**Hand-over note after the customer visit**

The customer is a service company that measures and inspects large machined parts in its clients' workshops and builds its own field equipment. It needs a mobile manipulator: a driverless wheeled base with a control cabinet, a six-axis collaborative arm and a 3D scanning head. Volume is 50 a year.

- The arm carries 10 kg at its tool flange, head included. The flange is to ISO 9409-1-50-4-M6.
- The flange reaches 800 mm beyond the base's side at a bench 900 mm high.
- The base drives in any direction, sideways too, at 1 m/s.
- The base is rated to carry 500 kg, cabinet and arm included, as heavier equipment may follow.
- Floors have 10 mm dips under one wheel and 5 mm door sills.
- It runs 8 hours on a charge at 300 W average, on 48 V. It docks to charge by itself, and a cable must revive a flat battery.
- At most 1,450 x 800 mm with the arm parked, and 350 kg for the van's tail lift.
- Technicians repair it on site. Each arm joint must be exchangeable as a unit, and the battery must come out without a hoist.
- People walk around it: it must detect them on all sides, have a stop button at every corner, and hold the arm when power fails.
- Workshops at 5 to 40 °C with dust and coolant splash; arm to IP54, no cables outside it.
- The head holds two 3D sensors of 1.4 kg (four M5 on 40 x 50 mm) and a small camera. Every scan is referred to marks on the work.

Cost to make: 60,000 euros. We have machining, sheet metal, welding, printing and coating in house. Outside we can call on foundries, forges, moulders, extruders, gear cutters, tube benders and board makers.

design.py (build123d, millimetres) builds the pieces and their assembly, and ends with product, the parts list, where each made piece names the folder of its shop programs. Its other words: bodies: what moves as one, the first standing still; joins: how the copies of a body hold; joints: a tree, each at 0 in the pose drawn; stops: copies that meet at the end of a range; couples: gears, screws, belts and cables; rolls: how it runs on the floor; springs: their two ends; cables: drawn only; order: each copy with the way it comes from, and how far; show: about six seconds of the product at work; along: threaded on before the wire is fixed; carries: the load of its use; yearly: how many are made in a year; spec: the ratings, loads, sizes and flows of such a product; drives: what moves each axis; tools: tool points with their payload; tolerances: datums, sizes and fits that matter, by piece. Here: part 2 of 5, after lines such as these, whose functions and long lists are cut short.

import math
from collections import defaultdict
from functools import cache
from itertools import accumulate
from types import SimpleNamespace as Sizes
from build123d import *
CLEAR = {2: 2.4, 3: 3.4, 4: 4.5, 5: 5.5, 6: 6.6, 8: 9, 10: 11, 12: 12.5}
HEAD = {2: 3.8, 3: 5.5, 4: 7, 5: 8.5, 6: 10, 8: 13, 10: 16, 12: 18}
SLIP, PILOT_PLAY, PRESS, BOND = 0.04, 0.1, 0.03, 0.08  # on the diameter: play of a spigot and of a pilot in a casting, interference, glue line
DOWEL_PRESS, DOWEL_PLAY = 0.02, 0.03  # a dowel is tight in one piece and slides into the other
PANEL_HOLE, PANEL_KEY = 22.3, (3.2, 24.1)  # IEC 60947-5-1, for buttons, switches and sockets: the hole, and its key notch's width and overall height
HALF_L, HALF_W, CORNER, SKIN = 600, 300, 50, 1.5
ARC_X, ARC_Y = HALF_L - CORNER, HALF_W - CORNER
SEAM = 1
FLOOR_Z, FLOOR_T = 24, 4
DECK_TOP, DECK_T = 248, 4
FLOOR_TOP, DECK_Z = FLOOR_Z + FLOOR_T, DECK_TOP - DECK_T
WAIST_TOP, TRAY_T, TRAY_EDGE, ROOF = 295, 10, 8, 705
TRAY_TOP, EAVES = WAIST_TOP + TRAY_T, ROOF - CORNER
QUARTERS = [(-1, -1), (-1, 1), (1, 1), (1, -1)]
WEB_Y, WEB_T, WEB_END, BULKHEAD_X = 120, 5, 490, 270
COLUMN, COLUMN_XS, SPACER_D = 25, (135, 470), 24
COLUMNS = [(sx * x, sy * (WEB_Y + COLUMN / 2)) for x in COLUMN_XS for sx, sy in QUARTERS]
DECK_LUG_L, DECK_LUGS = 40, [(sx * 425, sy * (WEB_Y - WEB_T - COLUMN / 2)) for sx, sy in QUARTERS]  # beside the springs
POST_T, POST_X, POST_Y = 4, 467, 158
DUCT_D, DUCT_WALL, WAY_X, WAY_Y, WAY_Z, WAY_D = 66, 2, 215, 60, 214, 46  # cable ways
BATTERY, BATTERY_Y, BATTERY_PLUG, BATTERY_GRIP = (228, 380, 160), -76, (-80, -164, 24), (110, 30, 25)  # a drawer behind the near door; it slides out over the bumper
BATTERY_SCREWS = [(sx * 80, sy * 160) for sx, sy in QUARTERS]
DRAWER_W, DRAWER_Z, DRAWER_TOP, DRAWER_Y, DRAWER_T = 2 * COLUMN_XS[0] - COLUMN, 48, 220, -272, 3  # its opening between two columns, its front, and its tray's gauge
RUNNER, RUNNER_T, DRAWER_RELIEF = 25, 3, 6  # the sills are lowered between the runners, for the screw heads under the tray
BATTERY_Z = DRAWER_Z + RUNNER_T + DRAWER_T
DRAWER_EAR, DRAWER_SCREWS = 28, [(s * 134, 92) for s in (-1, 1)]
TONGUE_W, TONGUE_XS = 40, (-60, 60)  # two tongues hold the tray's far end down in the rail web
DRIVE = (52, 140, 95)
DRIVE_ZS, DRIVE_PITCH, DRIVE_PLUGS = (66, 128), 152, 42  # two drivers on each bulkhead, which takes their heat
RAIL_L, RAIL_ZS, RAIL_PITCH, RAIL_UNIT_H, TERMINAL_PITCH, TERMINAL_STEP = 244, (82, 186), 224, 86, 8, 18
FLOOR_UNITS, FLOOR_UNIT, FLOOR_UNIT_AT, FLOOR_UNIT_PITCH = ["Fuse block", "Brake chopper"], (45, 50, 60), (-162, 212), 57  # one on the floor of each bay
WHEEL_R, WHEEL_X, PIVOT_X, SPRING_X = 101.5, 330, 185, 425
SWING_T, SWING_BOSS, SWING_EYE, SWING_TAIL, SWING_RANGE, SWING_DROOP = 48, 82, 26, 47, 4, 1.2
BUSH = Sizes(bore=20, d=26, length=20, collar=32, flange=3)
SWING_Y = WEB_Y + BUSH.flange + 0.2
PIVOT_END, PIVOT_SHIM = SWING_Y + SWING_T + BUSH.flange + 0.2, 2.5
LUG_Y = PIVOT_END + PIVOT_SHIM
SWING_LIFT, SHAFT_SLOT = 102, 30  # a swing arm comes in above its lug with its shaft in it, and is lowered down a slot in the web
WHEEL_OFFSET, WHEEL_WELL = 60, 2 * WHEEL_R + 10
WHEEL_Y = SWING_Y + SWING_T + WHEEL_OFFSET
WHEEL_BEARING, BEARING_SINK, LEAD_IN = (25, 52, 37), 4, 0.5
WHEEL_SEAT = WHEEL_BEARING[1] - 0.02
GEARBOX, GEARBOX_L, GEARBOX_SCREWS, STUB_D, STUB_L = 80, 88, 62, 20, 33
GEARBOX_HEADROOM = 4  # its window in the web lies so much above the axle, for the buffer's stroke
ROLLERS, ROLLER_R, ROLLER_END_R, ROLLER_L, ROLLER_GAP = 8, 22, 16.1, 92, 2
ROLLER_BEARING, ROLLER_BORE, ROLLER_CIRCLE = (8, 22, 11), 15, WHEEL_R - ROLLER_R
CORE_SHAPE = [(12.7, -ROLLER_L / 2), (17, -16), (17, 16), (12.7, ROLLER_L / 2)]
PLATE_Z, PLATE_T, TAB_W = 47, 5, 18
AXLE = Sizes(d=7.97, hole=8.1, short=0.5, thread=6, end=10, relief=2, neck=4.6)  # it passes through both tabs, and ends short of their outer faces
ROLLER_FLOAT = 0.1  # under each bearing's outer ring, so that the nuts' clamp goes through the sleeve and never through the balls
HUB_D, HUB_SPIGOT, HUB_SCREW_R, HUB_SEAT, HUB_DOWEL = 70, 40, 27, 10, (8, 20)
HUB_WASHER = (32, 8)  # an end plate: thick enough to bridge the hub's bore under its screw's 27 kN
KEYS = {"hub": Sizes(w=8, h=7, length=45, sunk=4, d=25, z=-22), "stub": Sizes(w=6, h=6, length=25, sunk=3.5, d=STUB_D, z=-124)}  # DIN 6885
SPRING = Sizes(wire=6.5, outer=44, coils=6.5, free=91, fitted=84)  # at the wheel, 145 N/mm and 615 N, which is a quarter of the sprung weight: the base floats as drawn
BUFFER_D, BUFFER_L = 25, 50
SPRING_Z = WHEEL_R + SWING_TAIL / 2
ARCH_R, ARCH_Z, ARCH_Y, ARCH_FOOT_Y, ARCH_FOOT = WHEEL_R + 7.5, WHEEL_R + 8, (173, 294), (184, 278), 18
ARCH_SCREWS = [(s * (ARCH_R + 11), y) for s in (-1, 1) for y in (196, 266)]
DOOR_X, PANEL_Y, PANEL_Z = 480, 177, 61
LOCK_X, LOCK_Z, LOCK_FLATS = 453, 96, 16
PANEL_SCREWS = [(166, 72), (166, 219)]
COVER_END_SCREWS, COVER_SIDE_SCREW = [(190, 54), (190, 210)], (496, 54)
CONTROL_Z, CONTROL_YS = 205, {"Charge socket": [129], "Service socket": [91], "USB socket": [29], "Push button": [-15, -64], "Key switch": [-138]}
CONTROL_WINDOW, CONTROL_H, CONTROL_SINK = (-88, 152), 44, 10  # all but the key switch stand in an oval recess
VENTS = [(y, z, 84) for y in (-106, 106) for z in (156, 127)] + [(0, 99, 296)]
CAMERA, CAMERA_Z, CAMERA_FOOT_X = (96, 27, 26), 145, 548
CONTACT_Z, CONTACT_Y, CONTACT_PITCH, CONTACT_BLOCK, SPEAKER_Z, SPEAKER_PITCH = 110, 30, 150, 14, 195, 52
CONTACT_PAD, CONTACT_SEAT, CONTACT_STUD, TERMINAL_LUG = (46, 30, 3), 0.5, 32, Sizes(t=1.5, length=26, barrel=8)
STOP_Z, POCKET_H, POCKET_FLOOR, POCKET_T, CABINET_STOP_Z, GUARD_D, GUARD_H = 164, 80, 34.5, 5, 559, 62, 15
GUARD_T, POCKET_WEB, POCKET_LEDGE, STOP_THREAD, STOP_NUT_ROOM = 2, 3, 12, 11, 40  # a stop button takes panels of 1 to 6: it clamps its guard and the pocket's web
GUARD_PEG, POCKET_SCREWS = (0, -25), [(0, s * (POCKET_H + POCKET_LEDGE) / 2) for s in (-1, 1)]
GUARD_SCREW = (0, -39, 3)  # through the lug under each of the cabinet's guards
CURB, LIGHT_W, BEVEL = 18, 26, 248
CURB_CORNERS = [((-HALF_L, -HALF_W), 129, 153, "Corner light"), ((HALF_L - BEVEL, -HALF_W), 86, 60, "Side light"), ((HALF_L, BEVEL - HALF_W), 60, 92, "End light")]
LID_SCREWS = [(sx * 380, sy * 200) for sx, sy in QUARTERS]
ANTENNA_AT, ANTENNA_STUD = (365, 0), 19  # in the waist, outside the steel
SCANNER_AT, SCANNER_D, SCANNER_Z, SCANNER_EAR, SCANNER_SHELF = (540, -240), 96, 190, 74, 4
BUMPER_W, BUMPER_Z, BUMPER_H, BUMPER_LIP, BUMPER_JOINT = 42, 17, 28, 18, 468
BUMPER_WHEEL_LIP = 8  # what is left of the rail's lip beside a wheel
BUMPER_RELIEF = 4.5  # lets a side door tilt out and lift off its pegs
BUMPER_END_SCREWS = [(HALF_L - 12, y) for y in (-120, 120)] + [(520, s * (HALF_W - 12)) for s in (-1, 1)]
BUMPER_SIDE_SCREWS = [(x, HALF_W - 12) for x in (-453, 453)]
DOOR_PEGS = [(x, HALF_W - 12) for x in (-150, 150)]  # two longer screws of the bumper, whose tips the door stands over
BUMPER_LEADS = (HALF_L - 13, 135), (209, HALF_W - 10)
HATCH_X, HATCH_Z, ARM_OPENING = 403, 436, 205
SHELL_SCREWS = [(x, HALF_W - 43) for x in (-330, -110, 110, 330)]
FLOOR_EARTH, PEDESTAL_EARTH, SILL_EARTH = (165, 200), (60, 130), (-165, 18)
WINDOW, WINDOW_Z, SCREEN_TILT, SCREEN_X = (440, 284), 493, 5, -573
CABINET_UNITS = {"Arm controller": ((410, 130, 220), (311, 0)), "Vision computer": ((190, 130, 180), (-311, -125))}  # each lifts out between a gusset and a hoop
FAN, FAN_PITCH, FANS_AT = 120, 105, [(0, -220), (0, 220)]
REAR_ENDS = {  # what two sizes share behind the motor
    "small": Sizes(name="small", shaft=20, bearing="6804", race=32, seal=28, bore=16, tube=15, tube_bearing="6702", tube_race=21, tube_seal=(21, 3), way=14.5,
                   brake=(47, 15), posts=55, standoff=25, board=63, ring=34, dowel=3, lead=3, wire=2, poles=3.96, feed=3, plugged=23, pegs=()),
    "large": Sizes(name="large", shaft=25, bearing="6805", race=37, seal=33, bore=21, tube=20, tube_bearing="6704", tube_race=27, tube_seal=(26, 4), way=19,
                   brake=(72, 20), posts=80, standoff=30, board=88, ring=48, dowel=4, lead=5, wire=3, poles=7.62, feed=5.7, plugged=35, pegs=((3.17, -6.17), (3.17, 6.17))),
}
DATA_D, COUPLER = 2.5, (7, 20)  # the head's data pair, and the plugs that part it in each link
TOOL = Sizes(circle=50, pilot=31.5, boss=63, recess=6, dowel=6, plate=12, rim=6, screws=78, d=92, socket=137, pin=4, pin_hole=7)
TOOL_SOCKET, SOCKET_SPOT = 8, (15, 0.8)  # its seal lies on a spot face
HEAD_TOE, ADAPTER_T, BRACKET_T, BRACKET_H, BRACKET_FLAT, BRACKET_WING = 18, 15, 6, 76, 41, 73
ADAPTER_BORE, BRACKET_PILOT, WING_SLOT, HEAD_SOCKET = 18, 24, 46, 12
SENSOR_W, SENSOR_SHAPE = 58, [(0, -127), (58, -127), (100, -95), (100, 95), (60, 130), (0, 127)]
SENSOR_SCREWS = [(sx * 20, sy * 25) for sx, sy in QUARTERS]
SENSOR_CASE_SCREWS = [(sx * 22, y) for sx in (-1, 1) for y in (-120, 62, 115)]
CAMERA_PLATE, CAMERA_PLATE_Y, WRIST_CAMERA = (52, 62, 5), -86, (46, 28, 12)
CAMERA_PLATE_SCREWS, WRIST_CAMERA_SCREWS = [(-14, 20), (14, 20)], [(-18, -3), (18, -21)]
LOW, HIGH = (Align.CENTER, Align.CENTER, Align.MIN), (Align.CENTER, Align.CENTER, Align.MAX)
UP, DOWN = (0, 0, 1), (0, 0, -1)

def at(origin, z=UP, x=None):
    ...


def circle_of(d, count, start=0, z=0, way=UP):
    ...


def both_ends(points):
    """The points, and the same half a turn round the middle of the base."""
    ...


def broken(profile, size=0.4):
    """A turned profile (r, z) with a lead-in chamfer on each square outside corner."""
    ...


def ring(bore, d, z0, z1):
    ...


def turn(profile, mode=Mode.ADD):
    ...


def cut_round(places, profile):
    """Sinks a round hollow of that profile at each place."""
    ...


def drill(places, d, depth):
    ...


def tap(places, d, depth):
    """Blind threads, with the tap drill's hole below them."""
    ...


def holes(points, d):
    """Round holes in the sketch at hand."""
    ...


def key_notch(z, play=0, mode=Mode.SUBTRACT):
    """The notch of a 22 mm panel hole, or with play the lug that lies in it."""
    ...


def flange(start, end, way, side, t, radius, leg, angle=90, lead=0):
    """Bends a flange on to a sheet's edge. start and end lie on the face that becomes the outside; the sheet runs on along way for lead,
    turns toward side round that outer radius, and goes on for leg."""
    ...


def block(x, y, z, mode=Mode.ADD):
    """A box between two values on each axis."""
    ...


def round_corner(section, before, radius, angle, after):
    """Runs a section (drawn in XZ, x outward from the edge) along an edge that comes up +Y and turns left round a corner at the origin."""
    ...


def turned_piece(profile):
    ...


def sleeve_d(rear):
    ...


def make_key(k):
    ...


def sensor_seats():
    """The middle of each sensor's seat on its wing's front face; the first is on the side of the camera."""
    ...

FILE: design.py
def make_head_bracket():
    h = BRACKET_H / 2
    with BuildPart() as bracket:
        with BuildSketch():
            Rectangle(BRACKET_H, 2 * BRACKET_FLAT)
            holes(circle_of(TOOL.circle, 4, 45), CLEAR[6])
            holes(circle_of(TOOL.circle, 1), TOOL.dowel + DOWEL_PLAY)
            holes([(0, 0)], BRACKET_PILOT)
        extrude(amount=BRACKET_T)
        for s in (1, -1):
            flange((-h, s * BRACKET_FLAT, 0), (h, s * BRACKET_FLAT, 0), (0, s, 0), UP, BRACKET_T, 2.5 * BRACKET_T, BRACKET_WING, HEAD_TOE)
        for seat, inward in zip(sensor_seats(), (1, -1)):  # slots, along which each sensor is set
            x, y = SENSOR_SCREWS[2]
            with BuildSketch(*[seat * Pos(inward * (WING_SLOT / 2 - x), s * y) for s in (-1, 1)]):
                SlotCenterToCenter(WING_SLOT, CLEAR[5])
            extrude(amount=-BRACKET_T, mode=Mode.SUBTRACT)
    return bracket.part


def sensor_threads():
    return [at((*p, 0), DOWN) for p in SENSOR_SCREWS + [(x, y + CAMERA_PLATE_Y) for x, y in CAMERA_PLATE_SCREWS]]


def make_3d_sensor():
    with BuildPart() as sensor:
        with BuildSketch(Plane.YZ):
            Polygon(*[(y, z) for z, y in SENSOR_SHAPE], align=None)
        extrude(amount=SENSOR_W / 2, both=True)
        fillet(sensor.edges(), 2.5)
        front = max(z for z, y in SENSOR_SHAPE)
        drill([(0, y, front) for y in (-68, 0, 68)], 30, 3)
        drill(sensor_threads(), 5, 9)
        cut_round([at((*p, 0), DOWN) for p in SENSOR_CASE_SCREWS], [(0, 0), (3, 0), (3, -3), (2.5, -3), (2.5, -1), (1.2, -1), (1.2, -2.5), (0, -2.5)])  # the sunk screws of its case
    return sensor.part


def make_camera_plate():
    with BuildPart() as plate:
        with BuildSketch():
            RectangleRounded(*CAMERA_PLATE[:2], 3)
            holes(CAMERA_PLATE_SCREWS, CLEAR[5])
            holes(WRIST_CAMERA_SCREWS, 3)
        extrude(amount=-CAMERA_PLATE[2])
    return plate.part


def make_wrist_camera():
    with BuildPart() as camera:
        with BuildSketch(Plane.XY.offset(-CAMERA_PLATE[2])):
            with Locations((0, -12)):
                RectangleRounded(*WRIST_CAMERA[:2], 3)
            holes(WRIST_CAMERA_SCREWS, CLEAR[3])
        extrude(amount=-WRIST_CAMERA[2])
        with BuildSketch(Plane.XY.offset(-CAMERA_PLATE[2] - WRIST_CAMERA[2])):
            with Locations((-4, -13)):
                SlotOverall(20, 11)
        extrude(amount=7, mode=Mode.SUBTRACT)
    return camera.part


def make_head_socket():
    r = HEAD_SOCKET / 2
    return turned_piece([(0, -12), (r, -12), (r, 0), (r + 2, 0), (r + 2, 2), (r, 2), (r, 12), (r - 2, 12), (r - 2, 4), (0, 4)])


def make_data_coupler():
    return turned_piece(broken(ring(DATA_D, COUPLER[0], -COUPLER[1] / 2, COUPLER[1] / 2), 1))


def make_tool_socket():
    return turned_piece([(0, -15), (TOOL_SOCKET / 2, -15), (TOOL_SOCKET / 2, 0), (6.5, 0), (6.5, 4), (5, 4), (5, 10), (3, 10), (3, 5), (0, 5)])


# ================================================================ Chassis
def make_floor_plate():
    with BuildPart() as floor:
        with BuildSketch(Plane.XY.offset(FLOOR_Z)):
            RectangleRounded(2 * HALF_L, 2 * HALF_W, CORNER)
            with Locations([(sx * WHEEL_X, sy * HALF_W) for sx, sy in QUARTERS]):
                RectangleRounded(WHEEL_WELL, 2 * (HALF_W - WHEEL_Y + 58), 8, mode=Mode.SUBTRACT)
            holes(both_ends(BUMPER_END_SCREWS + BUMPER_SIDE_SCREWS + DOOR_PEGS) + [(-CAMERA_FOOT_X + 16, y) for y in (-25, 25)], 4)
            holes([(sx * WHEEL_X + x, sy * y) for sx, sy in QUARTERS for x, y in ARCH_SCREWS], 4)
            holes(both_ends([(FLOOR_UNIT_AT[0] + s * FLOOR_UNIT_PITCH / 2, FLOOR_UNIT_AT[1]) for s in (-1, 1)]), 4)
            holes(both_ends(BUMPER_LEADS), sleeve_d(REAR_ENDS["large"]))
        extrude(amount=FLOOR_T)
    return floor.part


def drawer_opening(top):
    """Cuts the drawer's way out of the sketch at hand."""
    with Locations((0, (DRAWER_Z + top) / 2)):
        Rectangle(DRAWER_W, top - DRAWER_Z, mode=Mode.SUBTRACT)
    with Locations((0, DRAWER_Z)):
        RectangleRounded(DRAWER_W - 2 * RUNNER, 2 * DRAWER_RELIEF, 4, mode=Mode.SUBTRACT)


def drawer_ears():
    """How far the tray's ears and the sill's posts reach, sideways and upward."""
    x, z = DRAWER_SCREWS[1]
    return x + DRAWER_EAR / 2 - 2, z + DRAWER_EAR / 2


def make_drawer_sill():
    half, top = drawer_ears()
    with BuildPart() as sill:
        with BuildSketch():
            with Locations((0, (FLOOR_TOP + top) / 2)):
                Rectangle(2 * half, top - FLOOR_TOP)
            drawer_opening(top)
            holes(DRAWER_SCREWS, 6)
        extrude(amount=-WEB_T)
    return sill.part


def make_drawer_runner():
    with BuildPart() as runner:
        with BuildSketch(Plane.YZ):
            Polygon((0, 0), (RUNNER, 0), (RUNNER, RUNNER_T), (RUNNER_T, RUNNER_T), (RUNNER_T, RUNNER), (0, RUNNER), align=None)
        extrude(amount=(WEB_Y - WEB_T - DRAWER_Y) / 2, both=True)
    return runner.part


def drawer_screws():
    return [at((x, DRAWER_Y - DRAWER_T, z), (0, -1, 0)) for x, z in DRAWER_SCREWS]


def make_battery_tray():
    half, bend, under, (ear, top) = DRAWER_W / 2 - RUNNER_T - 1, 2 * DRAWER_T, BATTERY_Z - DRAWER_T, drawer_ears()
    front, back = DRAWER_Y - DRAWER_T + bend, WEB_Y - WEB_T - 0.5
    with BuildPart() as tray:
        with BuildSketch(Plane.XY.offset(under)) as plan:
            with Locations((0, (front + back) / 2)):
                Rectangle(2 * half, back - front)
            chamfer(plan.vertices().group_by(Axis.Y)[-1], 4)
            with Locations([(x, back) for x in TONGUE_XS]):
                RectangleRounded(TONGUE_W, 2 * WEB_T, 3)
            holes([(x, BATTERY_Y + y) for x, y in BATTERY_SCREWS], CLEAR[6])
        extrude(amount=DRAWER_T)
        flange((-half, front, under), (half, front, under), (0, -1, 0), UP, DRAWER_T, bend, top - under - bend)
        with BuildSketch(Plane.XZ.offset(-DRAWER_Y)):
            with Locations((0, DRAWER_SCREWS[0][1])):
                RectangleRounded(2 * ear, DRAWER_EAR, 4)
        extrude(amount=DRAWER_T)
        drill(drawer_screws(), CLEAR[6], DRAWER_T)
    return tray.part


def make_web(side):
    """side -1 lets the battery through, side 1 carries the rails."""
    with BuildPart() as web:
        with BuildSketch():
            with Locations((0, (FLOOR_TOP + DECK_Z) / 2)):
                Rectangle(2 * WEB_END, DECK_Z - FLOOR_TOP)
            with GridLocations(2 * WHEEL_X, 0, 2, 1), Locations((0, WHEEL_R + GEARBOX_HEADROOM)):
                RectangleRounded(GEARBOX + 18, GEARBOX + 28, 6, mode=Mode.SUBTRACT)
            with GridLocations(2 * WHEEL_X, 0, 2, 1), Locations((0, WHEEL_R + SWING_LIFT / 2)):
                SlotCenterToCenter(SWING_LIFT, SHAFT_SLOT, rotation=90, mode=Mode.SUBTRACT)
            holes([(s * PIVOT_X, WHEEL_R) for s in (-1, 1)], CLEAR[12])
            holes([(s * WAY_X, WAY_Z) for s in (-1, 1)], WAY_D)
            if side < 0:
                drawer_opening(DRAWER_TOP)
            else:
                holes([(s * RAIL_PITCH / 2, z) for z in RAIL_ZS for s in (-1, 1)], 4)
                with Locations([(x, BATTERY_Z - DRAWER_T / 2) for x in TONGUE_XS]):
                    SlotCenterToCenter(TONGUE_W + 2, WEB_T, mode=Mode.SUBTRACT)
        extrude(amount=WEB_T)
    return web.part


def make_bulkhead():
    with BuildPart() as bulkhead:
        with BuildSketch():
            with Locations((0, (FLOOR_TOP + DECK_Z) / 2)):
                Rectangle(2 * (WEB_Y - WEB_T), DECK_Z - FLOOR_TOP)
            holes([(s * WAY_Y, WAY_Z) for s in (-1, 1)], WAY_D)
            holes([(s * DRIVE_PITCH / 2, z) for z in DRIVE_ZS for s in (-1, 1)], 4)
        extrude(amount=WEB_T / 2, both=True)
    return bulkhead.part


def make_grommet():
    groove, bore, lip, half = WAY_D / 2, WAY_D / 2 - 2, WAY_D / 2 + 2, WEB_T / 2
    return turned_piece([(bore, -half - 2), (lip - 1, -half - 2), (lip, -half), (groove, -half), (groove, half), (lip, half), (lip - 1, half + 2), (bore, half + 2)])


def make_cable_duct():
    return turned_piece(ring(DUCT_D, DUCT_D + 2 * DUCT_WALL, 0, WAIST_TOP - DECK_TOP - 0.3))


def make_column():
    with BuildPart() as column:
        Box(COLUMN, COLUMN, DECK_Z - FLOOR_TOP, align=LOW)
        tap([(0, 0, DECK_Z - FLOOR_TOP)], 10, 26)
    return column.part


def make_deck_lug():
    with BuildPart() as lug:
        Box(COLUMN, COLUMN, DECK_LUG_L, align=HIGH)
        tap([(0, 0, 0)], 8, 24)
    return lug.part


def make_pivot_lug():
    h, back, bend = WHEEL_R - FLOOR_TOP, -25, 2.2 * WEB_T
    with BuildPart() as lug:
        with BuildSketch():
            with Locations(((back + 30) / 2, 0)):
                Rectangle(30 - back, 2 * h)
            holes([(0, 0)], CLEAR[12])
        extrude(amount=WEB_T)
        flange((back, -h, WEB_T), (back, h, WEB_T), (-1, 0, 0), DOWN, WEB_T, bend, LUG_Y + WEB_T - WEB_Y - bend)
    return lug.part


def corner_sheet(hand, inset, t, x, y, z):
    """A sheet round a corner of the body: from x on the side to y on the end, between two heights. hand 1: the corner (+, +); -1: (+, -)."""
    end = HALF_L - inset
    block((end - t, end), (hand * y, hand * ARC_Y), z)
    flange((end, hand * ARC_Y, z[0]), (end, hand * ARC_Y, z[1]), (0, hand, 0), (-1, 0, 0), t, CORNER - inset, ARC_X - x)


def end_holes(points, hand=1):
    return [at((HALF_L, hand * y, z), (1, 0, 0)) for y, z in points]


def cover_screw_places(hand):
    return end_holes(COVER_END_SCREWS, hand) + [at((COVER_SIDE_SCREW[0], hand * HALF_W, COVER_SIDE_SCREW[1]), (0, hand, 0))]


def make_scanner_post():
    with BuildPart() as post:
        corner_sheet(-1, SKIN, POST_T, POST_X, POST_Y, (FLOOR_TOP, DECK_Z))
        drill(cover_screw_places(-1) + end_holes(PANEL_SCREWS, -1), 4, 10)
    return post.part


def stop_place():
    """z runs out along the corner's diagonal from the middle of its arc."""
    return at((ARC_X, ARC_Y, STOP_Z), (1, 1, 0), (-1, 1, 0))


def make_stop_post():
    """Bent flat across the corner, where it backs the pocket; the stop button's nut and its socket spanner pass through it."""
    face, wall, bend = POCKET_FLOOR - POCKET_T, CORNER - SKIN, 2.25 * POST_T
    setback, corner = bend * math.tan(math.radians(22.5)), math.sqrt(2) * face - wall
    half, low, high = math.sqrt(2) * wall - face - setback, FLOOR_TOP - STOP_Z, DECK_Z - STOP_Z
    with BuildPart() as blank:
        block((-half, half), (low, high), (face - POST_T, face))
        for s, run in ((1, ARC_X - POST_X), (-1, ARC_Y - POST_Y)):
            flange((s * half, low, face), (s * half, high, face), (s, 0, 0), DOWN, POST_T, bend, run + corner - setback, 45)
        drill([(0, 0, face)], STOP_NUT_ROOM, POST_T)
        drill([(*p, face) for p in POCKET_SCREWS], CLEAR[3], POST_T)
    with BuildPart() as post:
        with Locations(stop_place()):
            add(blank.part)
        drill(cover_screw_places(1) + end_holes(PANEL_SCREWS), 4, 10)
    return post.part


def light_places():
    """Each corner of the top cover, facing along the edge that comes to it: its place, its runs before and after, its angle and its light."""
    corners = [(Vector(s * x, s * y), *rest) for s in (1, -1) for (x, y), *rest in CURB_CORNERS]
    places = []
    for (a, *_), (p, before, after, name), (b, *_) in zip(corners[-1:] + corners, corners, corners[1:] + corners[:1]):
        way = (p - a).normalized()
        places.append((at(p + Vector(0, 0, DECK_TOP), UP, (way.Y, -way.X, 0)), before, after, round(way.get_angle(b - p)), name))
    return places


def light_spots(before, after, angle):
    """Where a light has its two screws and its lamp, in its own plane."""
    inset = LIGHT_W - 8
    return [Pos(-inset, 8 - before), Rot(0, 0, angle) * Pos(-inset, after - 8), Pos(-inset, 30 - before)]


def scanner_ear_screws():
    return [(s * 20, SCANNER_EAR) for s in (-1, 1)]


def make_deck():
    with BuildPart() as deck:
        with BuildSketch(Plane.XY.offset(DECK_Z)):
            RectangleRounded(2 * (HALF_L - SKIN) - 0.6, 2 * (HALF_W - SKIN) - 0.6, CORNER - SKIN - 0.3)
            with GridLocations(730, 0, 2, 1):
                RectangleRounded(180, 180, 15, mode=Mode.SUBTRACT)
            with GridLocations(0, 430, 1, 2):
                RectangleRounded(460, 90, 15, mode=Mode.SUBTRACT)
            holes([(0, 0)], DUCT_D)
            holes(COLUMNS, CLEAR[10])
            holes([(sx * SPRING_X, sy * (SWING_Y + SWING_T / 2)) for sx, sy in QUARTERS] + DECK_LUGS, CLEAR[8])
            holes(both_ends([SCANNER_AT]), SCANNER_D + 7)  # the scanner comes out downward
            holes(both_ends([(SCANNER_AT[0] + x, SCANNER_AT[1] + y) for x, y in scanner_ear_screws()]) + LID_SCREWS, 4)
            for place, before, after, angle, _ in light_places():
                spots = [tuple((place * spot).position)[:2] for spot in light_spots(before, after, angle)]
                holes(spots[:2], CLEAR[3])
                holes(spots[2:], sleeve_d(REAR_ENDS["small"]))
        extrude(amount=DECK_T)
    return deck.part


def waist_spacer_profile():
    return broken(ring(CLEAR[10], SPACER_D, 0, WAIST_TOP - DECK_TOP))


def make_waist_spacer():
    return turned_piece(waist_spacer_profile())


def make_scanner_bracket():
    t, bend, half, high = SCANNER_SHELF, 9, 34, DECK_Z - SCANNER_Z
    wall = SCANNER_D / 2 + 4
    with BuildPart() as bracket:
        with BuildSketch():
            with Locations((0, (wall + t - bend - half) / 2)):
                Rectangle(2 * half, wall + t - bend + half)
            holes(circle_of(50, 3, 270), CLEAR[5])
            holes([(0, 0)], 24)
        extrude(amount=-t)
        flange((-half, wall + t - bend, -t), (half, wall + t - bend, -t), (0, 1, 0), UP, t, bend, high + t - 2 * bend)
        flange((-half, wall, high - bend), (half, wall, high - bend), UP, (0, 1, 0), t, bend, SCANNER_EAR + 10 - wall - bend)
        drill([(*p, high) for p in scanner_ear_screws()], CLEAR[4], t)
    return bracket.part


def make_camera_bracket():
    t, bend, back = 3, 6, HALF_L + 1 - CAMERA[2]
    with BuildPart() as bracket:
        block((back - t, back), (-36, 36), (FLOOR_TOP + bend, CAMERA_Z + 12))
        flange((back, -36, FLOOR_TOP + bend), (back, 36, FLOOR_TOP + bend), DOWN, (-1, 0, 0), t, bend, back - bend - CAMERA_FOOT_X + 26)
        drill([(CAMERA_FOOT_X - 16, y, FLOOR_TOP + t) for y in (-25, 25)], CLEAR[4], t)
        drill([at((back, y, CAMERA_Z), (1, 0, 0)) for y in (-22.5, 22.5)], CLEAR[3], t)
        drill([at((back, 0, CAMERA_Z), (1, 0, 0))], 12, t)
    return bracket.part


# ================================================================ Wheels and suspension; z runs outward along the axle
def swing_arm_outline():
    axle, tail = WHEEL_X - PIVOT_X, SPRING_X - PIVOT_X + SPRING.outer / 2 + 2
    side = [(-SWING_EYE, SWING_EYE), (SWING_EYE, SWING_EYE), (axle - SWING_BOSS / 2 - 10, SWING_BOSS / 2), (axle + SWING_BOSS / 2 + 2, SWING_BOSS / 2), (tail - 54, SWING_TAIL / 2), (tail, SWING_TAIL / 2)]
    with BuildSketch() as outline:
        Polygon(*[(x, -y) for x, y in side], *side[::-1], align=None)
        fillet([v for v in outline.vertices() if v.X < 0], SWING_EYE - 2)
        fillet([v for v in outline.vertices() if 10 < v.X < tail - 1], 12)
    return outline.sketch


def gearbox_screws(z, way=UP):
    return [at((sx * GEARBOX_SCREWS / 2, sy * GEARBOX_SCREWS / 2, z), way) for sx, sy in QUARTERS]


def make_swing_arm():
    """The wheel bearing is pressed in from the gearbox's side against a shoulder, and the gearbox's spigot stands 0.2 behind it."""
    axle, bush, seat = Pos(WHEEL_X - PIVOT_X, 0, 0), (BUSH.d - PRESS) / 2, WHEEL_SEAT / 2
    shoulder, floor = WHEEL_BEARING[1] / 2 - 3, BEARING_SINK + WHEEL_BEARING[2]
    with BuildPart() as arm:
        extrude(swing_arm_outline(), SWING_T)
        turn([(0, 0), (bush + LEAD_IN, 0), (bush, LEAD_IN), (bush, SWING_T - LEAD_IN), (bush + LEAD_IN, SWING_T), (0, SWING_T)], Mode.SUBTRACT)
        cut_round([axle], [(0, 0), (seat + LEAD_IN, 0), (seat, LEAD_IN), (seat, floor), (shoulder, floor), (shoulder, SWING_T), (0, SWING_T)])
        drill([axle * p for p in gearbox_screws(SWING_T)], CLEAR[6], SWING_T)
        drill([axle * p for p in gearbox_screws(SWING_T)], HEAD[6] + 1, 8)
        drill([at((SPRING_X - PIVOT_X, SWING_TAIL / 2, SWING_T / 2), (0, 1, 0))], 8, SWING_TAIL)
    return arm.part


def make_pivot_bush():
    return turned_piece(broken([(BUSH.bore / 2, -BUSH.flange), (BUSH.collar / 2, -BUSH.flange), (BUSH.collar / 2, 0), (BUSH.d / 2, 0), (BUSH.d / 2, BUSH.length), (BUSH.bore / 2, BUSH.length)]))


def pivot_sleeve_profile():
    return broken(ring(CLEAR[12], BUSH.bore - 0.06, 0, PIVOT_END - WEB_Y))


def make_pivot_sleeve():
    return turned_piece(pivot_sleeve_profile())


COLLAR_Z = BEARING_SINK - WHEEL_OFFSET - SWING_T
BEARING_END = COLLAR_Z + WHEEL_BEARING[2]


def wheel_shaft_profile():
    seat, stub, collar, end = (WHEEL_BEARING[0] + 0.01) / 2, (STUB_D - SLIP) / 2, WHEEL_BEARING[0] / 2 + 3.5, COLLAR_Z - 3 - STUB_L
    return broken([(0, end), (stub, end), (stub, COLLAR_Z - 3), (collar, COLLAR_Z - 3), (collar, COLLAR_Z), (seat, COLLAR_Z), (seat, BEARING_END),
                   (seat - 0.025, BEARING_END + 1), (seat - 0.025, HUB_SEAT - 1), (0, HUB_SEAT - 1)], 0.6)


def make_wheel_shaft():
    with BuildPart() as shaft:
        turn(wheel_shaft_profile())
        tap([(0, 0, HUB_SEAT - 1)], 10, 19)
        for k in KEYS.values():
            add(make_key(k), mode=Mode.SUBTRACT)
    return shaft.part


def bearing_spacer_profile():
    return broken(ring(WHEEL_BEARING[0] + 0.2, WHEEL_BEARING[0] + 7, BEARING_END, -PLATE_Z - PLATE_T))


def make_bearing_spacer():
    return turned_piece(bearing_spacer_profile())


def wheel_hub_profile():
    bore, spigot, end = WHEEL_BEARING[0] / 2, (HUB_SPIGOT - 0.3) / 2, PLATE_Z + PLATE_T
    return broken([(bore, -end), (spigot, -end), (spigot, -PLATE_Z), (HUB_D / 2, -PLATE_Z), (HUB_D / 2, PLATE_Z), (spigot, PLATE_Z), (spigot, end), (16.5, end), (16.5, HUB_SEAT), (bore, HUB_SEAT)], 0.5)


KEYWAY_TOP = KEYS["hub"].d / 2 + 3.3


def hub_dowels(z):
    """Both holes are reamed right through, so that they clock the two plates alike."""
    return circle_of(2 * HUB_SCREW_R, 2, 90, z)

def make_wheel_hub():
    with BuildPart() as hub:
        turn(wheel_hub_profile())
        block((0, KEYWAY_TOP), (-KEYS["hub"].w / 2, KEYS["hub"].w / 2), (-PLATE_Z - PLATE_T, HUB_SEAT), Mode.SUBTRACT)
        tap(circle_of(2 * HUB_SCREW_R, 4, 45, PLATE_Z) + circle_of(2 * HUB_SCREW_R, 4, 45, -PLATE_Z, DOWN), 6, 14)
        drill(hub_dowels(PLATE_Z), HUB_DOWEL[0] - DOWEL_PRESS, 2 * PLATE_Z)
    return hub.part


def hub_washer_profile():
    return broken(ring(CLEAR[10], HUB_WASHER[0], 0, HUB_WASHER[1]))


def make_hub_washer():
    return turned_piece(hub_washer_profile())


def roller_places(hand):
    """hand 1: the rollers lie on a right-hand helix."""
    return [Rot(0, 0, 360 * k / ROLLERS) * at((ROLLER_CIRCLE, 0, 0), (0, hand, 1), (1, 0, 0)) for k in range(ROLLERS)]


AXLE_HALF = ROLLER_L / 2 + ROLLER_GAP


def make_wheel_plate(hand):
    bend, half = 2.6 * PLATE_T, TAB_W / 2
    knuckle = math.sqrt(2) * AXLE_HALF - PLATE_Z  # where the tab's inner face would meet the plate's
    setback = (bend - PLATE_T) * math.tan(math.radians(22.5))
    root, leg = hand * (knuckle - setback), math.sqrt(2) * PLATE_Z - AXLE_HALF - setback
    with BuildPart() as plate:
        with BuildSketch(Plane.XY.offset(PLATE_Z)):
            Circle(ROLLER_CIRCLE - 13)
            with PolarLocations(0, ROLLERS):
                Polygon(*[(58, -hand * 14), (ROLLER_CIRCLE + half, 0), (ROLLER_CIRCLE + half, root), (58, root)][::hand], align=None)
            Circle(HUB_SPIGOT / 2, mode=Mode.SUBTRACT)
            holes(circle_of(2 * HUB_SCREW_R, 4, 45), CLEAR[6])
            holes(hub_dowels(0), AXLE.hole)  # reamed in one jig with the tabs; the dowels leave the plate 0.1 degree each way
        extrude(amount=PLATE_T)
        with BuildPart(mode=Mode.PRIVATE) as tab:
            flange((ROLLER_CIRCLE - half, root, PLATE_Z + PLATE_T), (ROLLER_CIRCLE + half, root, PLATE_Z + PLATE_T), (0, hand, 0), DOWN, PLATE_T, bend, leg, 45)
            with BuildSketch(Plane(roller_places(hand)[0]).offset(AXLE_HALF)):
                Circle(half)
            extrude(amount=PLATE_T)
            drill([roller_places(hand)[0] * Pos(0, 0, AXLE_HALF + PLATE_T)], AXLE.hole, PLATE_T)
        with PolarLocations(0, ROLLERS):
            add(tab.part)
    return plate.part


def roller_core_profile():
    seat, end, floor = (ROLLER_BEARING[1] - 0.01) / 2, ROLLER_L / 2, ROLLER_L / 2 - ROLLER_BEARING[2] - ROLLER_FLOAT
    return [*CORE_SHAPE, (seat + 0.3, end), (seat, end - 0.3), (seat, floor), (ROLLER_BORE / 2, floor), (ROLLER_BORE / 2, -floor), (seat, -floor), (seat, 0.3 - end), (seat + 0.3, -end)]


def make_roller_core():
    return turned_piece(roller_core_profile())


def roller_barrel(inside):
    """The half section of a roller's tread, from the given inner line out."""
    with BuildSketch(Plane.XZ) as section:
        with BuildLine():
            ThreePointArc((ROLLER_END_R, -ROLLER_L / 2), (ROLLER_R, 0), (ROLLER_END_R, ROLLER_L / 2))
            Polyline((ROLLER_END_R, -ROLLER_L / 2), *inside, (ROLLER_END_R, ROLLER_L / 2))
        make_face()
    return section.sketch


def make_roller_tyre():
    with BuildPart() as tyre:
        revolve(roller_barrel(CORE_SHAPE), Axis.Z)
    return tyre.part


AXLE_SHOULDER = AXLE_HALF + PLATE_T - AXLE.short


def roller_axle_profile():
    r, thread, neck, tip = AXLE.d / 2, AXLE.thread / 2, AXLE.neck / 2, AXLE_SHOULDER + AXLE.end
    end = [(r, AXLE_SHOULDER - 0.3), (r - 0.3, AXLE_SHOULDER), (neck, AXLE_SHOULDER), (neck, AXLE_SHOULDER + AXLE.relief), (thread, AXLE_SHOULDER + AXLE.relief), (thread, tip - 0.7), (thread - 0.7, tip), (0, tip)]
    return [(x, -z) for x, z in end[::-1]] + end


def make_roller_axle():
    return turned_piece(roller_axle_profile())


def make_gearmotor():
    """Right-angle gearbox with a hollow output, and the motor along +X; z = 0 is its flange. The knob on its end lets the brake go by hand."""
    with BuildPart() as unit:
        with BuildSketch():
            RectangleRounded(GEARBOX, GEARBOX, 6)
        extrude(amount=-GEARBOX_L)
        turn(ring(46, WHEEL_BEARING[1] - SLIP, 0, BEARING_SINK - 0.2))
        with BuildSketch(Plane.YZ.offset(GEARBOX / 2)):
            with Locations((0, -52)):
                RectangleRounded(60, 60, 8)
        extrude(amount=108)
        with Locations(at((GEARBOX / 2 + 108, 0, -52), (1, 0, 0))):
            add(turned_piece([(0, 0), (27, 0), (27, 26), (4, 26), (4, 44), (11, 44), (11, 52), (0, 52)]))
        turn([(0, 0), (17.05, 0), (17.05, -20), (19, -20), (19, -24.1), (17.05, -24.1), (17.05, -42), (0, -42)], Mode.SUBTRACT)
        drill(gearbox_screws(0), 6, 13)
    return unit.part


def make_gearmotor_output():
    k = KEYS["stub"]
    with BuildPart() as output:
        turn([(STUB_D / 2 + 0.5, -0.5), (17, -0.5), (17, -20.05), (18.9, -20.05), (18.9, -24.05), (17, -24.05), (17, -41), (0, -41), (0, -STUB_L - 1), (STUB_D / 2, -STUB_L - 1), (STUB_D / 2, -1)])
        block((0, STUB_D / 2 + 2.8), (-k.w / 2, k.w / 2), (-STUB_L - 1, 0), Mode.SUBTRACT)
    return output.part


def make_spring():
    return turned_piece(ring(SPRING.outer - 2 * SPRING.wire, SPRING.outer, 0, SPRING.fitted))


def make_buffer(length):
    return turned_piece([(0, -14), (4, -14), (4, 0), (BUFFER_D / 2, 0), (BUFFER_D / 2, 12), (BUFFER_D / 2 - 4, length - 2), (4, length), (0, length)])


SEAT_TOP = DECK_Z - SPRING_Z - SPRING.fitted


def spring_seat_profile():
    guide, nose = SPRING.outer / 2 - SPRING.wire - 1, BUFFER_L + round((SPRING_X - PIVOT_X) * math.sin(math.radians(SWING_RANGE))) - SPRING.fitted
    return broken([(0, nose), (guide, nose), (guide, 0), (SPRING.outer / 2 + 2, 0), (SPRING.outer / 2 + 2, SEAT_TOP), (0, SEAT_TOP)], 1)


def make_spring_seat():
    with BuildPart() as seat:
        turn(spring_seat_profile())
        tap([(0, 0, SEAT_TOP)], 8, 18)
    return seat.part


def make_wheel_arch():
    """Keeps what a wheel throws out of the electrics; x = 0 at its axle."""
    bend, inner = 2 * SKIN, ARCH_R - SKIN
    with BuildPart() as arch:
        flange((ARCH_R, ARCH_Y[0], FLOOR_TOP + bend), (ARCH_R, ARCH_Y[1], FLOOR_TOP + bend), UP, (-1, 0, 0), SKIN, ARCH_R, ARCH_Z - FLOOR_TOP - bend, 180, ARCH_Z - FLOOR_TOP - bend)
        for s in (1, -1):
            flange((s * inner, ARCH_FOOT_Y[0], FLOOR_TOP + bend), (s * inner, ARCH_FOOT_Y[1], FLOOR_TOP + bend), DOWN, (s, 0, 0), SKIN, bend, ARCH_FOOT)
        drill([(*p, FLOOR_TOP + SKIN) for p in ARCH_SCREWS], CLEAR[4], SKIN)
    return arch.part


# ================================================================ Covers of the base
def make_corner_cover(hand):
    with BuildPart() as cover:
        corner_sheet(hand, 0, SKIN, DOOR_X + SEAM, PANEL_Y + SEAM / 2, (FLOOR_TOP + 0.5, DECK_TOP))
        drill(cover_screw_places(hand), CLEAR[4], SKIN)
        if hand > 0:
            block((ARC_X, HALF_L), (ARC_Y, HALF_W), (STOP_Z - POCKET_H / 2, STOP_Z + POCKET_H / 2), Mode.SUBTRACT)
    return cover.part


def make_stop_pocket():
    """Is screwed to the stop post and fills the corner's window from behind."""
    r, back = CORNER - SKIN - 0.1, POCKET_FLOOR - POCKET_T
    with BuildPart() as pocket:
        with Locations(Rot(90, 0, 0)):
            Cylinder(r, POCKET_H + 2 * POCKET_LEDGE)
        block((-r, r), (-POCKET_H, POCKET_H), (-r, back), Mode.SUBTRACT)
        block((-r, r), (-POCKET_H / 2, POCKET_H / 2), (POCKET_FLOOR, r + 1), Mode.SUBTRACT)
        drill([(0, 0, POCKET_FLOOR)], PANEL_HOLE, POCKET_T)
        drill([at((0, 0, back), DOWN)], STOP_NUT_ROOM, POCKET_T - POCKET_WEB)
        drill([at((*p, back), DOWN) for p in POCKET_SCREWS], 2.3, 11)
        drill([(*GUARD_PEG, POCKET_FLOOR)], 4.4, POCKET_WEB)
    return pocket.part


def make_stop_guard(saddle):
    """A collar round the mushroom, cut away for the fingers. It keys the button, and is itself kept from turning by a peg, or as a saddle by its screw and the cabinet's round corner."""
    with BuildPart() as guard:
        turn([(PANEL_HOLE / 2, -12 * saddle), (GUARD_D / 2, -12 * saddle), (GUARD_D / 2, GUARD_H - 3), (GUARD_D / 2 - 2, GUARD_H), (GUARD_D / 2 - 6, GUARD_H), (GUARD_D / 2 - 8, GUARD_T), (PANEL_HOLE / 2, GUARD_T)])
        key_notch((-2, GUARD_T))
        block((-GUARD_D, GUARD_D), (-12, 8), (4, GUARD_H), Mode.SUBTRACT)
        if saddle:
            block((-9, 9), (GUARD_SCREW[1] - 7, -GUARD_D / 2 + 4), (-3, GUARD_SCREW[2]))
            drill([GUARD_SCREW], CLEAR[4], 6)
            with Locations(at((0, 0, -CORNER), (0, 1, 0))):
                Cylinder(CORNER, 2 * GUARD_D, mode=Mode.SUBTRACT)
        else:
            with Locations(GUARD_PEG):
                Cylinder(2, POCKET_WEB - 0.5, align=HIGH)
    return guard.part


def make_side_door():
    low, bend = FLOOR_TOP, 2 * SKIN
    with BuildPart() as door:
        block((SEAM - DOOR_X, DOOR_X - SEAM), (HALF_W - SKIN, HALF_W), (low + bend, DECK_TOP - 0.5))
        flange((-200, HALF_W, low + bend), (200, HALF_W, low + bend), DOWN, (0, -1, 0), SKIN, bend, 17)
        drill([(*p, low + SKIN) for p in DOOR_PEGS], CLEAR[4], SKIN)
        with BuildSketch(*[at((s * LOCK_X, HALF_W, LOCK_Z), (0, 1, 0), (1, 0, 0)) for s in (-1, 1)]):  # the double-D of a 19 mm cam lock
            Circle(9.65)
            Rectangle(LOCK_FLATS + 0.3, 20, mode=Mode.INTERSECT)
        extrude(amount=-SKIN, mode=Mode.SUBTRACT)
    return door.part


def make_cam_lock():
    with BuildPart() as lock:
        turn([(0, -12), (9.5, -12), (9.5, 0), (11.5, 0), (11, 3), (0, 3)])
        block((-1, 1), (-5, 5), (0.5, 3), Mode.SUBTRACT)
        for s in (-1, 1):
            block((s * LOCK_FLATS / 2, s * 10), (-10, 10), (-12, 0), Mode.SUBTRACT)
        block((-4, 4), (-4, 4), (-14, -12))
        drill([at((0, 0, -14), DOWN)], 4, 9)
    return lock.part


def make_lock_cam():
    face = -SKIN - POST_T
    with BuildPart() as cam:
        with BuildSketch(Plane.XZ):
            Polygon((-8, -14), (15, -14), (19, face - 2), (29, face - 2), (29, face), (17.6, face), (13.6, -12), (-8, -12), align=None)
        extrude(amount=8, both=True)
        block((-4, 4), (-4, 4), (-14, -12), Mode.SUBTRACT)
    return cam.part


def end_panel_blank():
    with BuildSketch() as blank:
        with Locations((0, (FLOOR_TOP + 0.5 + DECK_TOP) / 2)):
            Rectangle(2 * PANEL_Y - SEAM, DECK_TOP - FLOOR_TOP - 0.5)
        holes([(s * y, z) for y, z in PANEL_SCREWS for s in (-1, 1)], CLEAR[4])
    return blank.sketch


def make_connector_panel():
    """Drawn as seen from outside."""
    with BuildPart() as panel:
        with BuildSketch():
            add(end_panel_blank())
            holes([(-y, CONTROL_Z) for y in CONTROL_YS["Key switch"]], PANEL_HOLE)
            with Locations([(-y, CONTROL_Z) for y in CONTROL_YS["Key switch"]]):
                Rectangle(PANEL_KEY[0], PANEL_KEY[1] - PANEL_HOLE / 2, align=(Align.CENTER, Align.MIN), mode=Mode.SUBTRACT)
            with Locations((-sum(CONTROL_WINDOW) / 2, CONTROL_Z)):
                SlotOverall(CONTROL_WINDOW[1] - CONTROL_WINDOW[0], CONTROL_H, mode=Mode.SUBTRACT)
            for y, z, length in VENTS:
                with Locations((y, z)):
                    SlotOverall(length, 5, mode=Mode.SUBTRACT)
            with Locations((0, PANEL_Z - 4)):
                SlotOverall(2 * POST_Y - 4, 9, mode=Mode.SUBTRACT)
            with Locations((0, CAMERA_Z)):
                SlotOverall(CAMERA[0] + 1, CAMERA[1] + 1, mode=Mode.SUBTRACT)
        extrude(amount=-SKIN)
    return panel.part


def control_places():
    """Each socket, button and switch on the connector panel."""
    return [(name, Pos(-y, CONTROL_Z, -CONTROL_SINK * (y > CONTROL_WINDOW[0]))) for name, ys in CONTROL_YS.items() for y in ys]


def make_control_channel():
    """The floor of the panel's recess."""
    bend, back, x = 2 * SKIN, -CONTROL_SINK - SKIN, (-CONTROL_WINDOW[1] - 3, -CONTROL_WINDOW[0] + 3)
    half = CONTROL_H / 2 + 1 + SKIN - bend
    with BuildPart() as channel:
        block(x, (CONTROL_Z - half, CONTROL_Z + half), (back, -CONTROL_SINK))
        for s in (1, -1):
            flange((x[0], CONTROL_Z + s * half, back), (x[1], CONTROL_Z + s * half, back), (0, s, 0), UP, SKIN, bend, CONTROL_SINK - bend)
        drill([place for _, place in control_places() if place.position.Z], PANEL_HOLE, SKIN)
    return channel.part


def speaker_screws():
    return [(sx * SPEAKER_PITCH / 2, SPEAKER_Z + sy * SPEAKER_PITCH / 2) for sx, sy in QUARTERS]


def make_charging_panel():
    with BuildPart() as panel:
        with BuildSketch():
            add(end_panel_blank())
            holes([(s * CONTACT_PITCH / 2, CONTACT_Z) for s in (-1, 1)] + speaker_screws(), CLEAR[4])
            with Locations((0, CONTACT_Z)):
                RectangleRounded(121, 41, 3, mode=Mode.SUBTRACT)
            with Locations((0, SPEAKER_Z)), GridLocations(0, 8, 1, 5):
                SlotOverall(36, 4, mode=Mode.SUBTRACT)
        extrude(amount=-SKIN)
    return panel.part


def make_top_cover():
    places, top = light_places(), DECK_TOP + CURB
    inset = LIGHT_W + 0.5
    with BuildPart() as cover:
        with BuildSketch(Plane.XY.offset(top)) as plan:
            Polygon(*[tuple((p * Pos(-inset, -inset * math.tan(math.radians(angle / 2)))).position)[:2] for p, _, _, angle, _ in places], align=None)
            fillet([v for v in plan.vertices() if v.X * v.Y > ARC_X * ARC_Y], CORNER - inset)
            holes(LID_SCREWS, CLEAR[4])
            holes([(0, 0)], DUCT_D + 2 * DUCT_WALL + 0.6)
            holes([ANTENNA_AT], ANTENNA_STUD + 0.3)
        extrude(amount=-SKIN)
        for (a, _, after, angle, _), (b, before, *_) in zip(places, places[1:] + places[:1]):
            start, end = (a * Rot(0, 0, angle) * Pos(-inset, after + 0.5, CURB)).position, (b * Pos(-inset, -before - 0.5, CURB)).position
            flange(start, end, b.x_axis.direction, DOWN, SKIN, CURB, 0, lead=inset - CURB)
        drill([(*p, top) for p in COLUMNS], SPACER_D + 1, SKIN)
    return cover.part


def make_light(before, after, angle):
    with BuildSketch(Plane.XZ) as section:
        with BuildLine():
            Polyline((-CURB, CURB), (-LIGHT_W, CURB), (-LIGHT_W, 0), (0, 0))
            RadiusArc((-CURB, CURB), (0, 0), CURB)
        make_face()
    with BuildPart() as light:
        round_corner(section.sketch, before, CORNER if angle == 90 else LIGHT_W + 2, angle, after)
        *screws, lamp = light_spots(before, after, angle)
        drill([s * Rot(180, 0, 0) for s in screws], 2.3, 11)
        with Locations(lamp):
            Box(9, 26, 7, align=LOW, mode=Mode.SUBTRACT)
    return light.part


def make_lamp():
    with BuildPart() as lamp:
        Box(8, 24, 3, align=LOW)
        with GridLocations(0, 8, 1, 3):
            Box(5, 5, 4.5, align=LOW)
    return lamp.part


def bumper_section():
    with BuildSketch(Plane.XZ) as section:
        with Locations((BUMPER_W / 2, BUMPER_Z + BUMPER_H / 2)):
            Rectangle(BUMPER_W, BUMPER_H)
        fillet([v for v in section.vertices() if v.X > 1], BUMPER_H / 2 - 1)
        Polygon((0, FLOOR_TOP), (BUMPER_RELIEF, BUMPER_Z + BUMPER_H), (0, BUMPER_Z + BUMPER_H), align=None, mode=Mode.SUBTRACT)
        with Locations((BUMPER_W - 17, BUMPER_Z + BUMPER_H / 2)):
            SlotOverall(24, 18, mode=Mode.SUBTRACT)
        with Locations((-BUMPER_LIP / 2, FLOOR_Z - 1.5)):
            Rectangle(BUMPER_LIP, 3)
    return section.sketch


def make_end_bumper():
    with BuildPart() as half:
        round_corner(bumper_section(), HALF_W, CORNER, 90, HALF_L - BUMPER_JOINT - 0.3)
    with BuildPart() as bumper:
        with Locations((HALF_L, HALF_W)):
            add(half.part)
        mirror(about=Plane.XZ)
        drill([(*p, FLOOR_Z) for p in BUMPER_END_SCREWS], CLEAR[4], 3)
    return bumper.part


def make_side_bumper():
    with BuildPart() as bumper:
        extrude(bumper_section().moved(Pos(0, HALF_W) * Rot(0, 0, 90)), BUMPER_JOINT - 0.3, both=True)
        drill([(*p, FLOOR_Z) for p in BUMPER_SIDE_SCREWS + DOOR_PEGS], CLEAR[4], 3)
        for x in (-WHEEL_X, WHEEL_X):
            block((x - WHEEL_WELL / 2, x + WHEEL_WELL / 2), (WHEEL_Y, HALF_W - BUMPER_WHEEL_LIP), (BUMPER_Z, FLOOR_TOP), Mode.SUBTRACT)
    return bumper.part


# ================================================================ Bought electrics of the base
def make_scanner():
    r, deck = SCANNER_D / 2, DECK_TOP - SCANNER_Z + 0.5
    with BuildPart() as scanner:
        turn([(0, 0), (r, 0), (r, deck), (r + 3, deck), (r + 2, deck + 6), (r - 4, deck + 11), (r - 12, deck + 14), (r - 3, WAIST_TOP - SCANNER_Z - 5), (r - 3, WAIST_TOP - SCANNER_Z - 2), (0, WAIST_TOP - SCANNER_Z - 2)])
        drill(circle_of(50, 3, 270, 0, DOWN), 5, 9)
    return scanner.part


def make_antenna():
    return turned_piece([(0, -10), (ANTENNA_STUD / 2, -10), (ANTENNA_STUD / 2, 0), (27, 0), (27, 9), (22, 15), (0, 15)])


def make_depth_camera():
    with BuildPart() as camera:
        with BuildSketch():
            SlotOverall(*CAMERA[:2])
        extrude(amount=CAMERA[2])
        with BuildSketch(Plane.XY.offset(CAMERA[2])):
            SlotOverall(CAMERA[0] - 8, CAMERA[1] - 8)
        extrude(amount=-2, mode=Mode.SUBTRACT)
        drill([at((x, 0, 0), DOWN) for x in (-22.5, 22.5)], 3, 6)
    return camera.part


def make_camera_window():
    with BuildPart() as window:
        with BuildSketch(Plane.XY.offset(CAMERA[2] - 2)):
            SlotOverall(CAMERA[0] - 8, CAMERA[1] - 8)
        extrude(amount=1.5)
        drill([(x, 0, CAMERA[2] - 0.5) for x in (-28, -10, 10, 28)], 9, 0.7)
    return window.part


def barrel(thread=16):
    """M22 x 1, behind the panel."""
    return [(0, -38), (9.5, -38), (9.5, -thread), (11, -thread), (11, 0)]


def make_stop_button():
    with BuildPart() as button:
        turn(barrel(STOP_THREAD) + [(14, 0), (14, 3), (9, 3), (9, 8), (18, 8), (18, 14), (15, 16.5), (0, 18)])
        key_notch((0.2 - GUARD_T, 0), 0.15, Mode.ADD)
    return button.part


def make_push_button():
    return turned_piece(barrel() + [(13.5, 0), (13.5, 3), (11, 5), (10, 5), (10, 8), (0, 9)])


def make_key_switch():
    with BuildPart() as switch:
        turn(barrel() + [(15, 0), (15, 5), (12, 8), (0, 8)])
        key_notch((0.2 - SKIN, 0), 0.15, Mode.ADD)
        with BuildSketch(Plane.XY.offset(8)):
            SlotOverall(28, 8, rotation=90)
        extrude(amount=12)
    return switch.part


def make_panel_socket(d, high):
    return turned_piece(barrel() + [(d / 2, 0), (d / 2, high), (d / 2 - 3, high), (d / 2 - 3, 1.5), (0, 1.5)])


def make_service_socket():
    with BuildPart() as socket:
        turn(barrel() + [(0, 0)])
        with BuildSketch():
            RectangleRounded(28, 32, 3)
        extrude(amount=5)
        block((-8, 8), (-8, 7), (-8, 5), Mode.SUBTRACT)
    return socket.part


def make_charging_block():
    with BuildPart() as contacts:
        block((-CONTACT_PITCH / 2 - 10, CONTACT_PITCH / 2 + 10), (-25, 25), (-SKIN - CONTACT_BLOCK, -SKIN))
        with BuildSketch(Plane.XY.offset(-SKIN)):
            RectangleRounded(120, 40, 3)
        extrude(amount=SKIN + 2)
        with BuildSketch(Plane.XY.offset(CONTACT_SEAT)), GridLocations(2 * CONTACT_Y, 0, 2, 1):  # recesses keep the contacts from turning
            RectangleRounded(CONTACT_PAD[0] + 0.3, CONTACT_PAD[1] + 0.3, 3)
        extrude(amount=2, mode=Mode.SUBTRACT)
        drill([(s * CONTACT_PITCH / 2, 0, -SKIN) for s in (-1, 1)], 4, 9)
        drill([(s * CONTACT_Y, 0, 2) for s in (-1, 1)], CLEAR[6], 20)
    return contacts.part


def make_charging_contact():
    with BuildPart() as contact:
        with BuildSketch():
            RectangleRounded(*CONTACT_PAD[:2], 3)
        extrude(amount=CONTACT_PAD[2])
        Cylinder(3, CONTACT_STUD, align=HIGH)
    return contact.part


def make_cable_lug():
    t, length, crimp = TERMINAL_LUG.t, TERMINAL_LUG.length, TERMINAL_LUG.barrel
    with BuildPart() as lug:
        with BuildSketch():
            with Locations((0, 5)):
                SlotOverall(22, 12, rotation=90)
            holes([(0, 0)], 6.4)
        extrude(amount=-t)
        with Locations(at((0, length, 0.2 - crimp / 2), (0, 1, 0))):
            Cylinder(crimp / 2, length - 12, align=HIGH)
    return lug.part


def make_speaker():
    with BuildPart() as speaker:
        with BuildSketch():
            RectangleRounded(SPEAKER_PITCH + 12, SPEAKER_PITCH + 12, 5)
            holes([(x, z - SPEAKER_Z) for x, z in speaker_screws()], 4)
        extrude(amount=-8)
        turn([(0, -8), (28, -8), (17, -20), (17, -30), (0, -30)])
        turn([(0, 0), (26, 0), (8, -10), (0, -8)], Mode.SUBTRACT)
    return speaker.part


def make_battery():
    """Its plug, with two power and four signal poles, is right behind the door."""
    length, width, high = BATTERY
    with BuildPart() as battery:
        Box(length, width, high, align=LOW)
        fillet(battery.edges().filter_by(Axis.Z), 6)
        drill([at((*p, 0), DOWN) for p in BATTERY_SCREWS], 6, 12)
        with BuildSketch(*[at((0, s * width / 2, high - 1.5 * BATTERY_GRIP[1]), (0, s, 0), (1, 0, 0)) for s in (-1, 1)]):  # a sunk grip in each end
            SlotOverall(*BATTERY_GRIP[:2])
        extrude(amount=-BATTERY_GRIP[2], mode=Mode.SUBTRACT)
        with Locations((*BATTERY_PLUG[:2], high)):
            Box(36, 44, BATTERY_PLUG[2], align=LOW)
    return battery.part


def make_wheel_driver():
    width, high, deep = DRIVE
    with BuildPart() as driver:
        with BuildSketch():
            Rectangle(width, DRIVE_PITCH + 12)
            holes([(0, s * DRIVE_PITCH / 2) for s in (-1, 1)], CLEAR[4])
        extrude(amount=3)
        Box(width, high, deep, align=LOW)
        with Locations((width / 2, 0, deep / 2)), GridLocations(0, 10, 1, 13):
            Box(16, 5, deep - 20, mode=Mode.SUBTRACT)
        with Locations((-6, 0, deep)), GridLocations(0, DRIVE_PLUGS, 1, 3):
            Box(14, 30, 10, align=LOW)
    return driver.part


def make_rail():
    """EN 60715, 35 x 7.5."""
    with BuildPart() as rail:
        with BuildSketch(Plane.YZ):
            Polygon((-13.5, 0), (13.5, 0), (13.5, 6.5), (17.5, 6.5), (17.5, 7.5), (12.5, 7.5), (12.5, 1), (-12.5, 1), (-12.5, 7.5), (-17.5, 7.5), (-17.5, 6.5), (-13.5, 6.5), align=None)
        extrude(amount=RAIL_L / 2, both=True)
        drill([(s * RAIL_PITCH / 2, 0, 1) for s in (-1, 1)], CLEAR[4], 1)
    return rail.part


def terminals(width, deep):
    """The upper row, then the lower."""
    count = width // TERMINAL_PITCH
    return [Pos(TERMINAL_PITCH * (k - (count - 1) / 2), s * (RAIL_UNIT_H - TERMINAL_STEP) / 2, deep - TERMINAL_STEP) for s in (1, -1) for k in range(count)]


def make_rail_unit(width, deep):
    h = RAIL_UNIT_H / 2
    side = [(17.5, 7.5), (17.5, 6.5), (16.9, 6.5), (18, 3.5), (h, 3.5), (h, deep - TERMINAL_STEP), (h - TERMINAL_STEP, deep - TERMINAL_STEP), (h - TERMINAL_STEP, deep)]
    with BuildPart() as unit:
        with BuildSketch(Plane.YZ):
            Polygon(*side, *[(-y, z) for y, z in side[::-1]], align=None)
        extrude(amount=width / 2, both=True)
        drill(terminals(width, deep), 7.2, 8)
    return unit.part


def floor_terminals():
    """On the face toward the door: the upper row, then the lower."""
    count = FLOOR_UNIT[0] // TERMINAL_PITCH
    return [at((TERMINAL_PITCH * (k - (count - 1) / 2), FLOOR_UNIT[1] / 2, z), (0, 1, 0)) for z in (45, 20) for k in range(count)]


def make_floor_unit():
    with BuildPart() as unit:
        with BuildSketch():
            RectangleRounded(FLOOR_UNIT_PITCH + 12, 24, 3)
            holes([(s * FLOOR_UNIT_PITCH / 2, 0) for s in (-1, 1)], CLEAR[4])
        extrude(amount=3)
        Box(*FLOOR_UNIT, align=LOW)
        drill(floor_terminals(), 7.2, 8)
    return unit.part


# ================================================================ Cabinet
def unit_place(name):
    return Pos(*CABINET_UNITS[name][1], TRAY_TOP) * Rot(0, 0, 90)


def unit_screws(name):
    length, width, _ = CABINET_UNITS[name][0]
    return [Pos(sx * (length / 2 + 10), sy * (width / 2 - 25), 3) for sx, sy in QUARTERS]


def fan_screws(x=0, y=0):
    return [(x + sx * FAN_PITCH / 2, y + sy * FAN_PITCH / 2) for sx, sy in QUARTERS]


def make_cabinet_floor():
    with BuildPart() as floor:
        with BuildSketch(Plane.XY.offset(WAIST_TOP)):
            RectangleRounded(2 * HALF_L, 2 * HALF_W, CORNER)
        extrude(amount=TRAY_T)
        fillet(floor.edges().group_by(Axis.Z)[0], TRAY_EDGE)
        with BuildSketch(Plane.XY.offset(WAIST_TOP)):
            Circle(DUCT_D / 2)
            with Locations(FANS_AT):
                Circle(FAN / 2 - 6)
        extrude(amount=TRAY_T, mode=Mode.SUBTRACT)
        drill([(*p, TRAY_TOP) for p in COLUMNS], CLEAR[10], TRAY_T)
        drill([unit_place(name) * p for name in CABINET_UNITS for p in unit_screws(name)], 5, TRAY_T + 3)
        drill([(*p, TRAY_TOP) for p in [FLOOR_EARTH] + both_ends(SHELL_SCREWS) + [p for fan in FANS_AT for p in fan_screws(*fan)]], 4, TRAY_T)
    return floor.part


def cabinet_stop_place():
    return at((ARC_X + CORNER / math.sqrt(2), -ARC_Y - CORNER / math.sqrt(2), CABINET_STOP_Z), (1, -1, 0), (1, 1, 0))


def make_cabinet_end(screen):
    with BuildPart() as end:
        block((HALF_L - SKIN, HALF_L), (-ARC_Y, ARC_Y), (TRAY_TOP, EAVES))
        for s in (1, -1):
            flange((HALF_L, s * ARC_Y, TRAY_TOP), (HALF_L, s * ARC_Y, EAVES), (0, s, 0), (-1, 0, 0), SKIN, CORNER, 0)
        flange((HALF_L, -ARC_Y, EAVES), (HALF_L, ARC_Y, EAVES), UP, (-1, 0, 0), SKIN, CORNER, ARC_X - HATCH_X - SEAM / 2)
        drill([cabinet_stop_place() * Pos(0, 0, 1)], PANEL_HOLE + 0.4, 8)
        drill([cabinet_stop_place() * Pos(GUARD_SCREW)], CLEAR[4], 8)
        if screen:
            with BuildSketch(Plane.YZ.offset(HALF_L)):
                with Locations((0, WINDOW_Z)):
                    RectangleRounded(*WINDOW, 5)
            extrude(amount=-SKIN, mode=Mode.SUBTRACT)
    return end.part
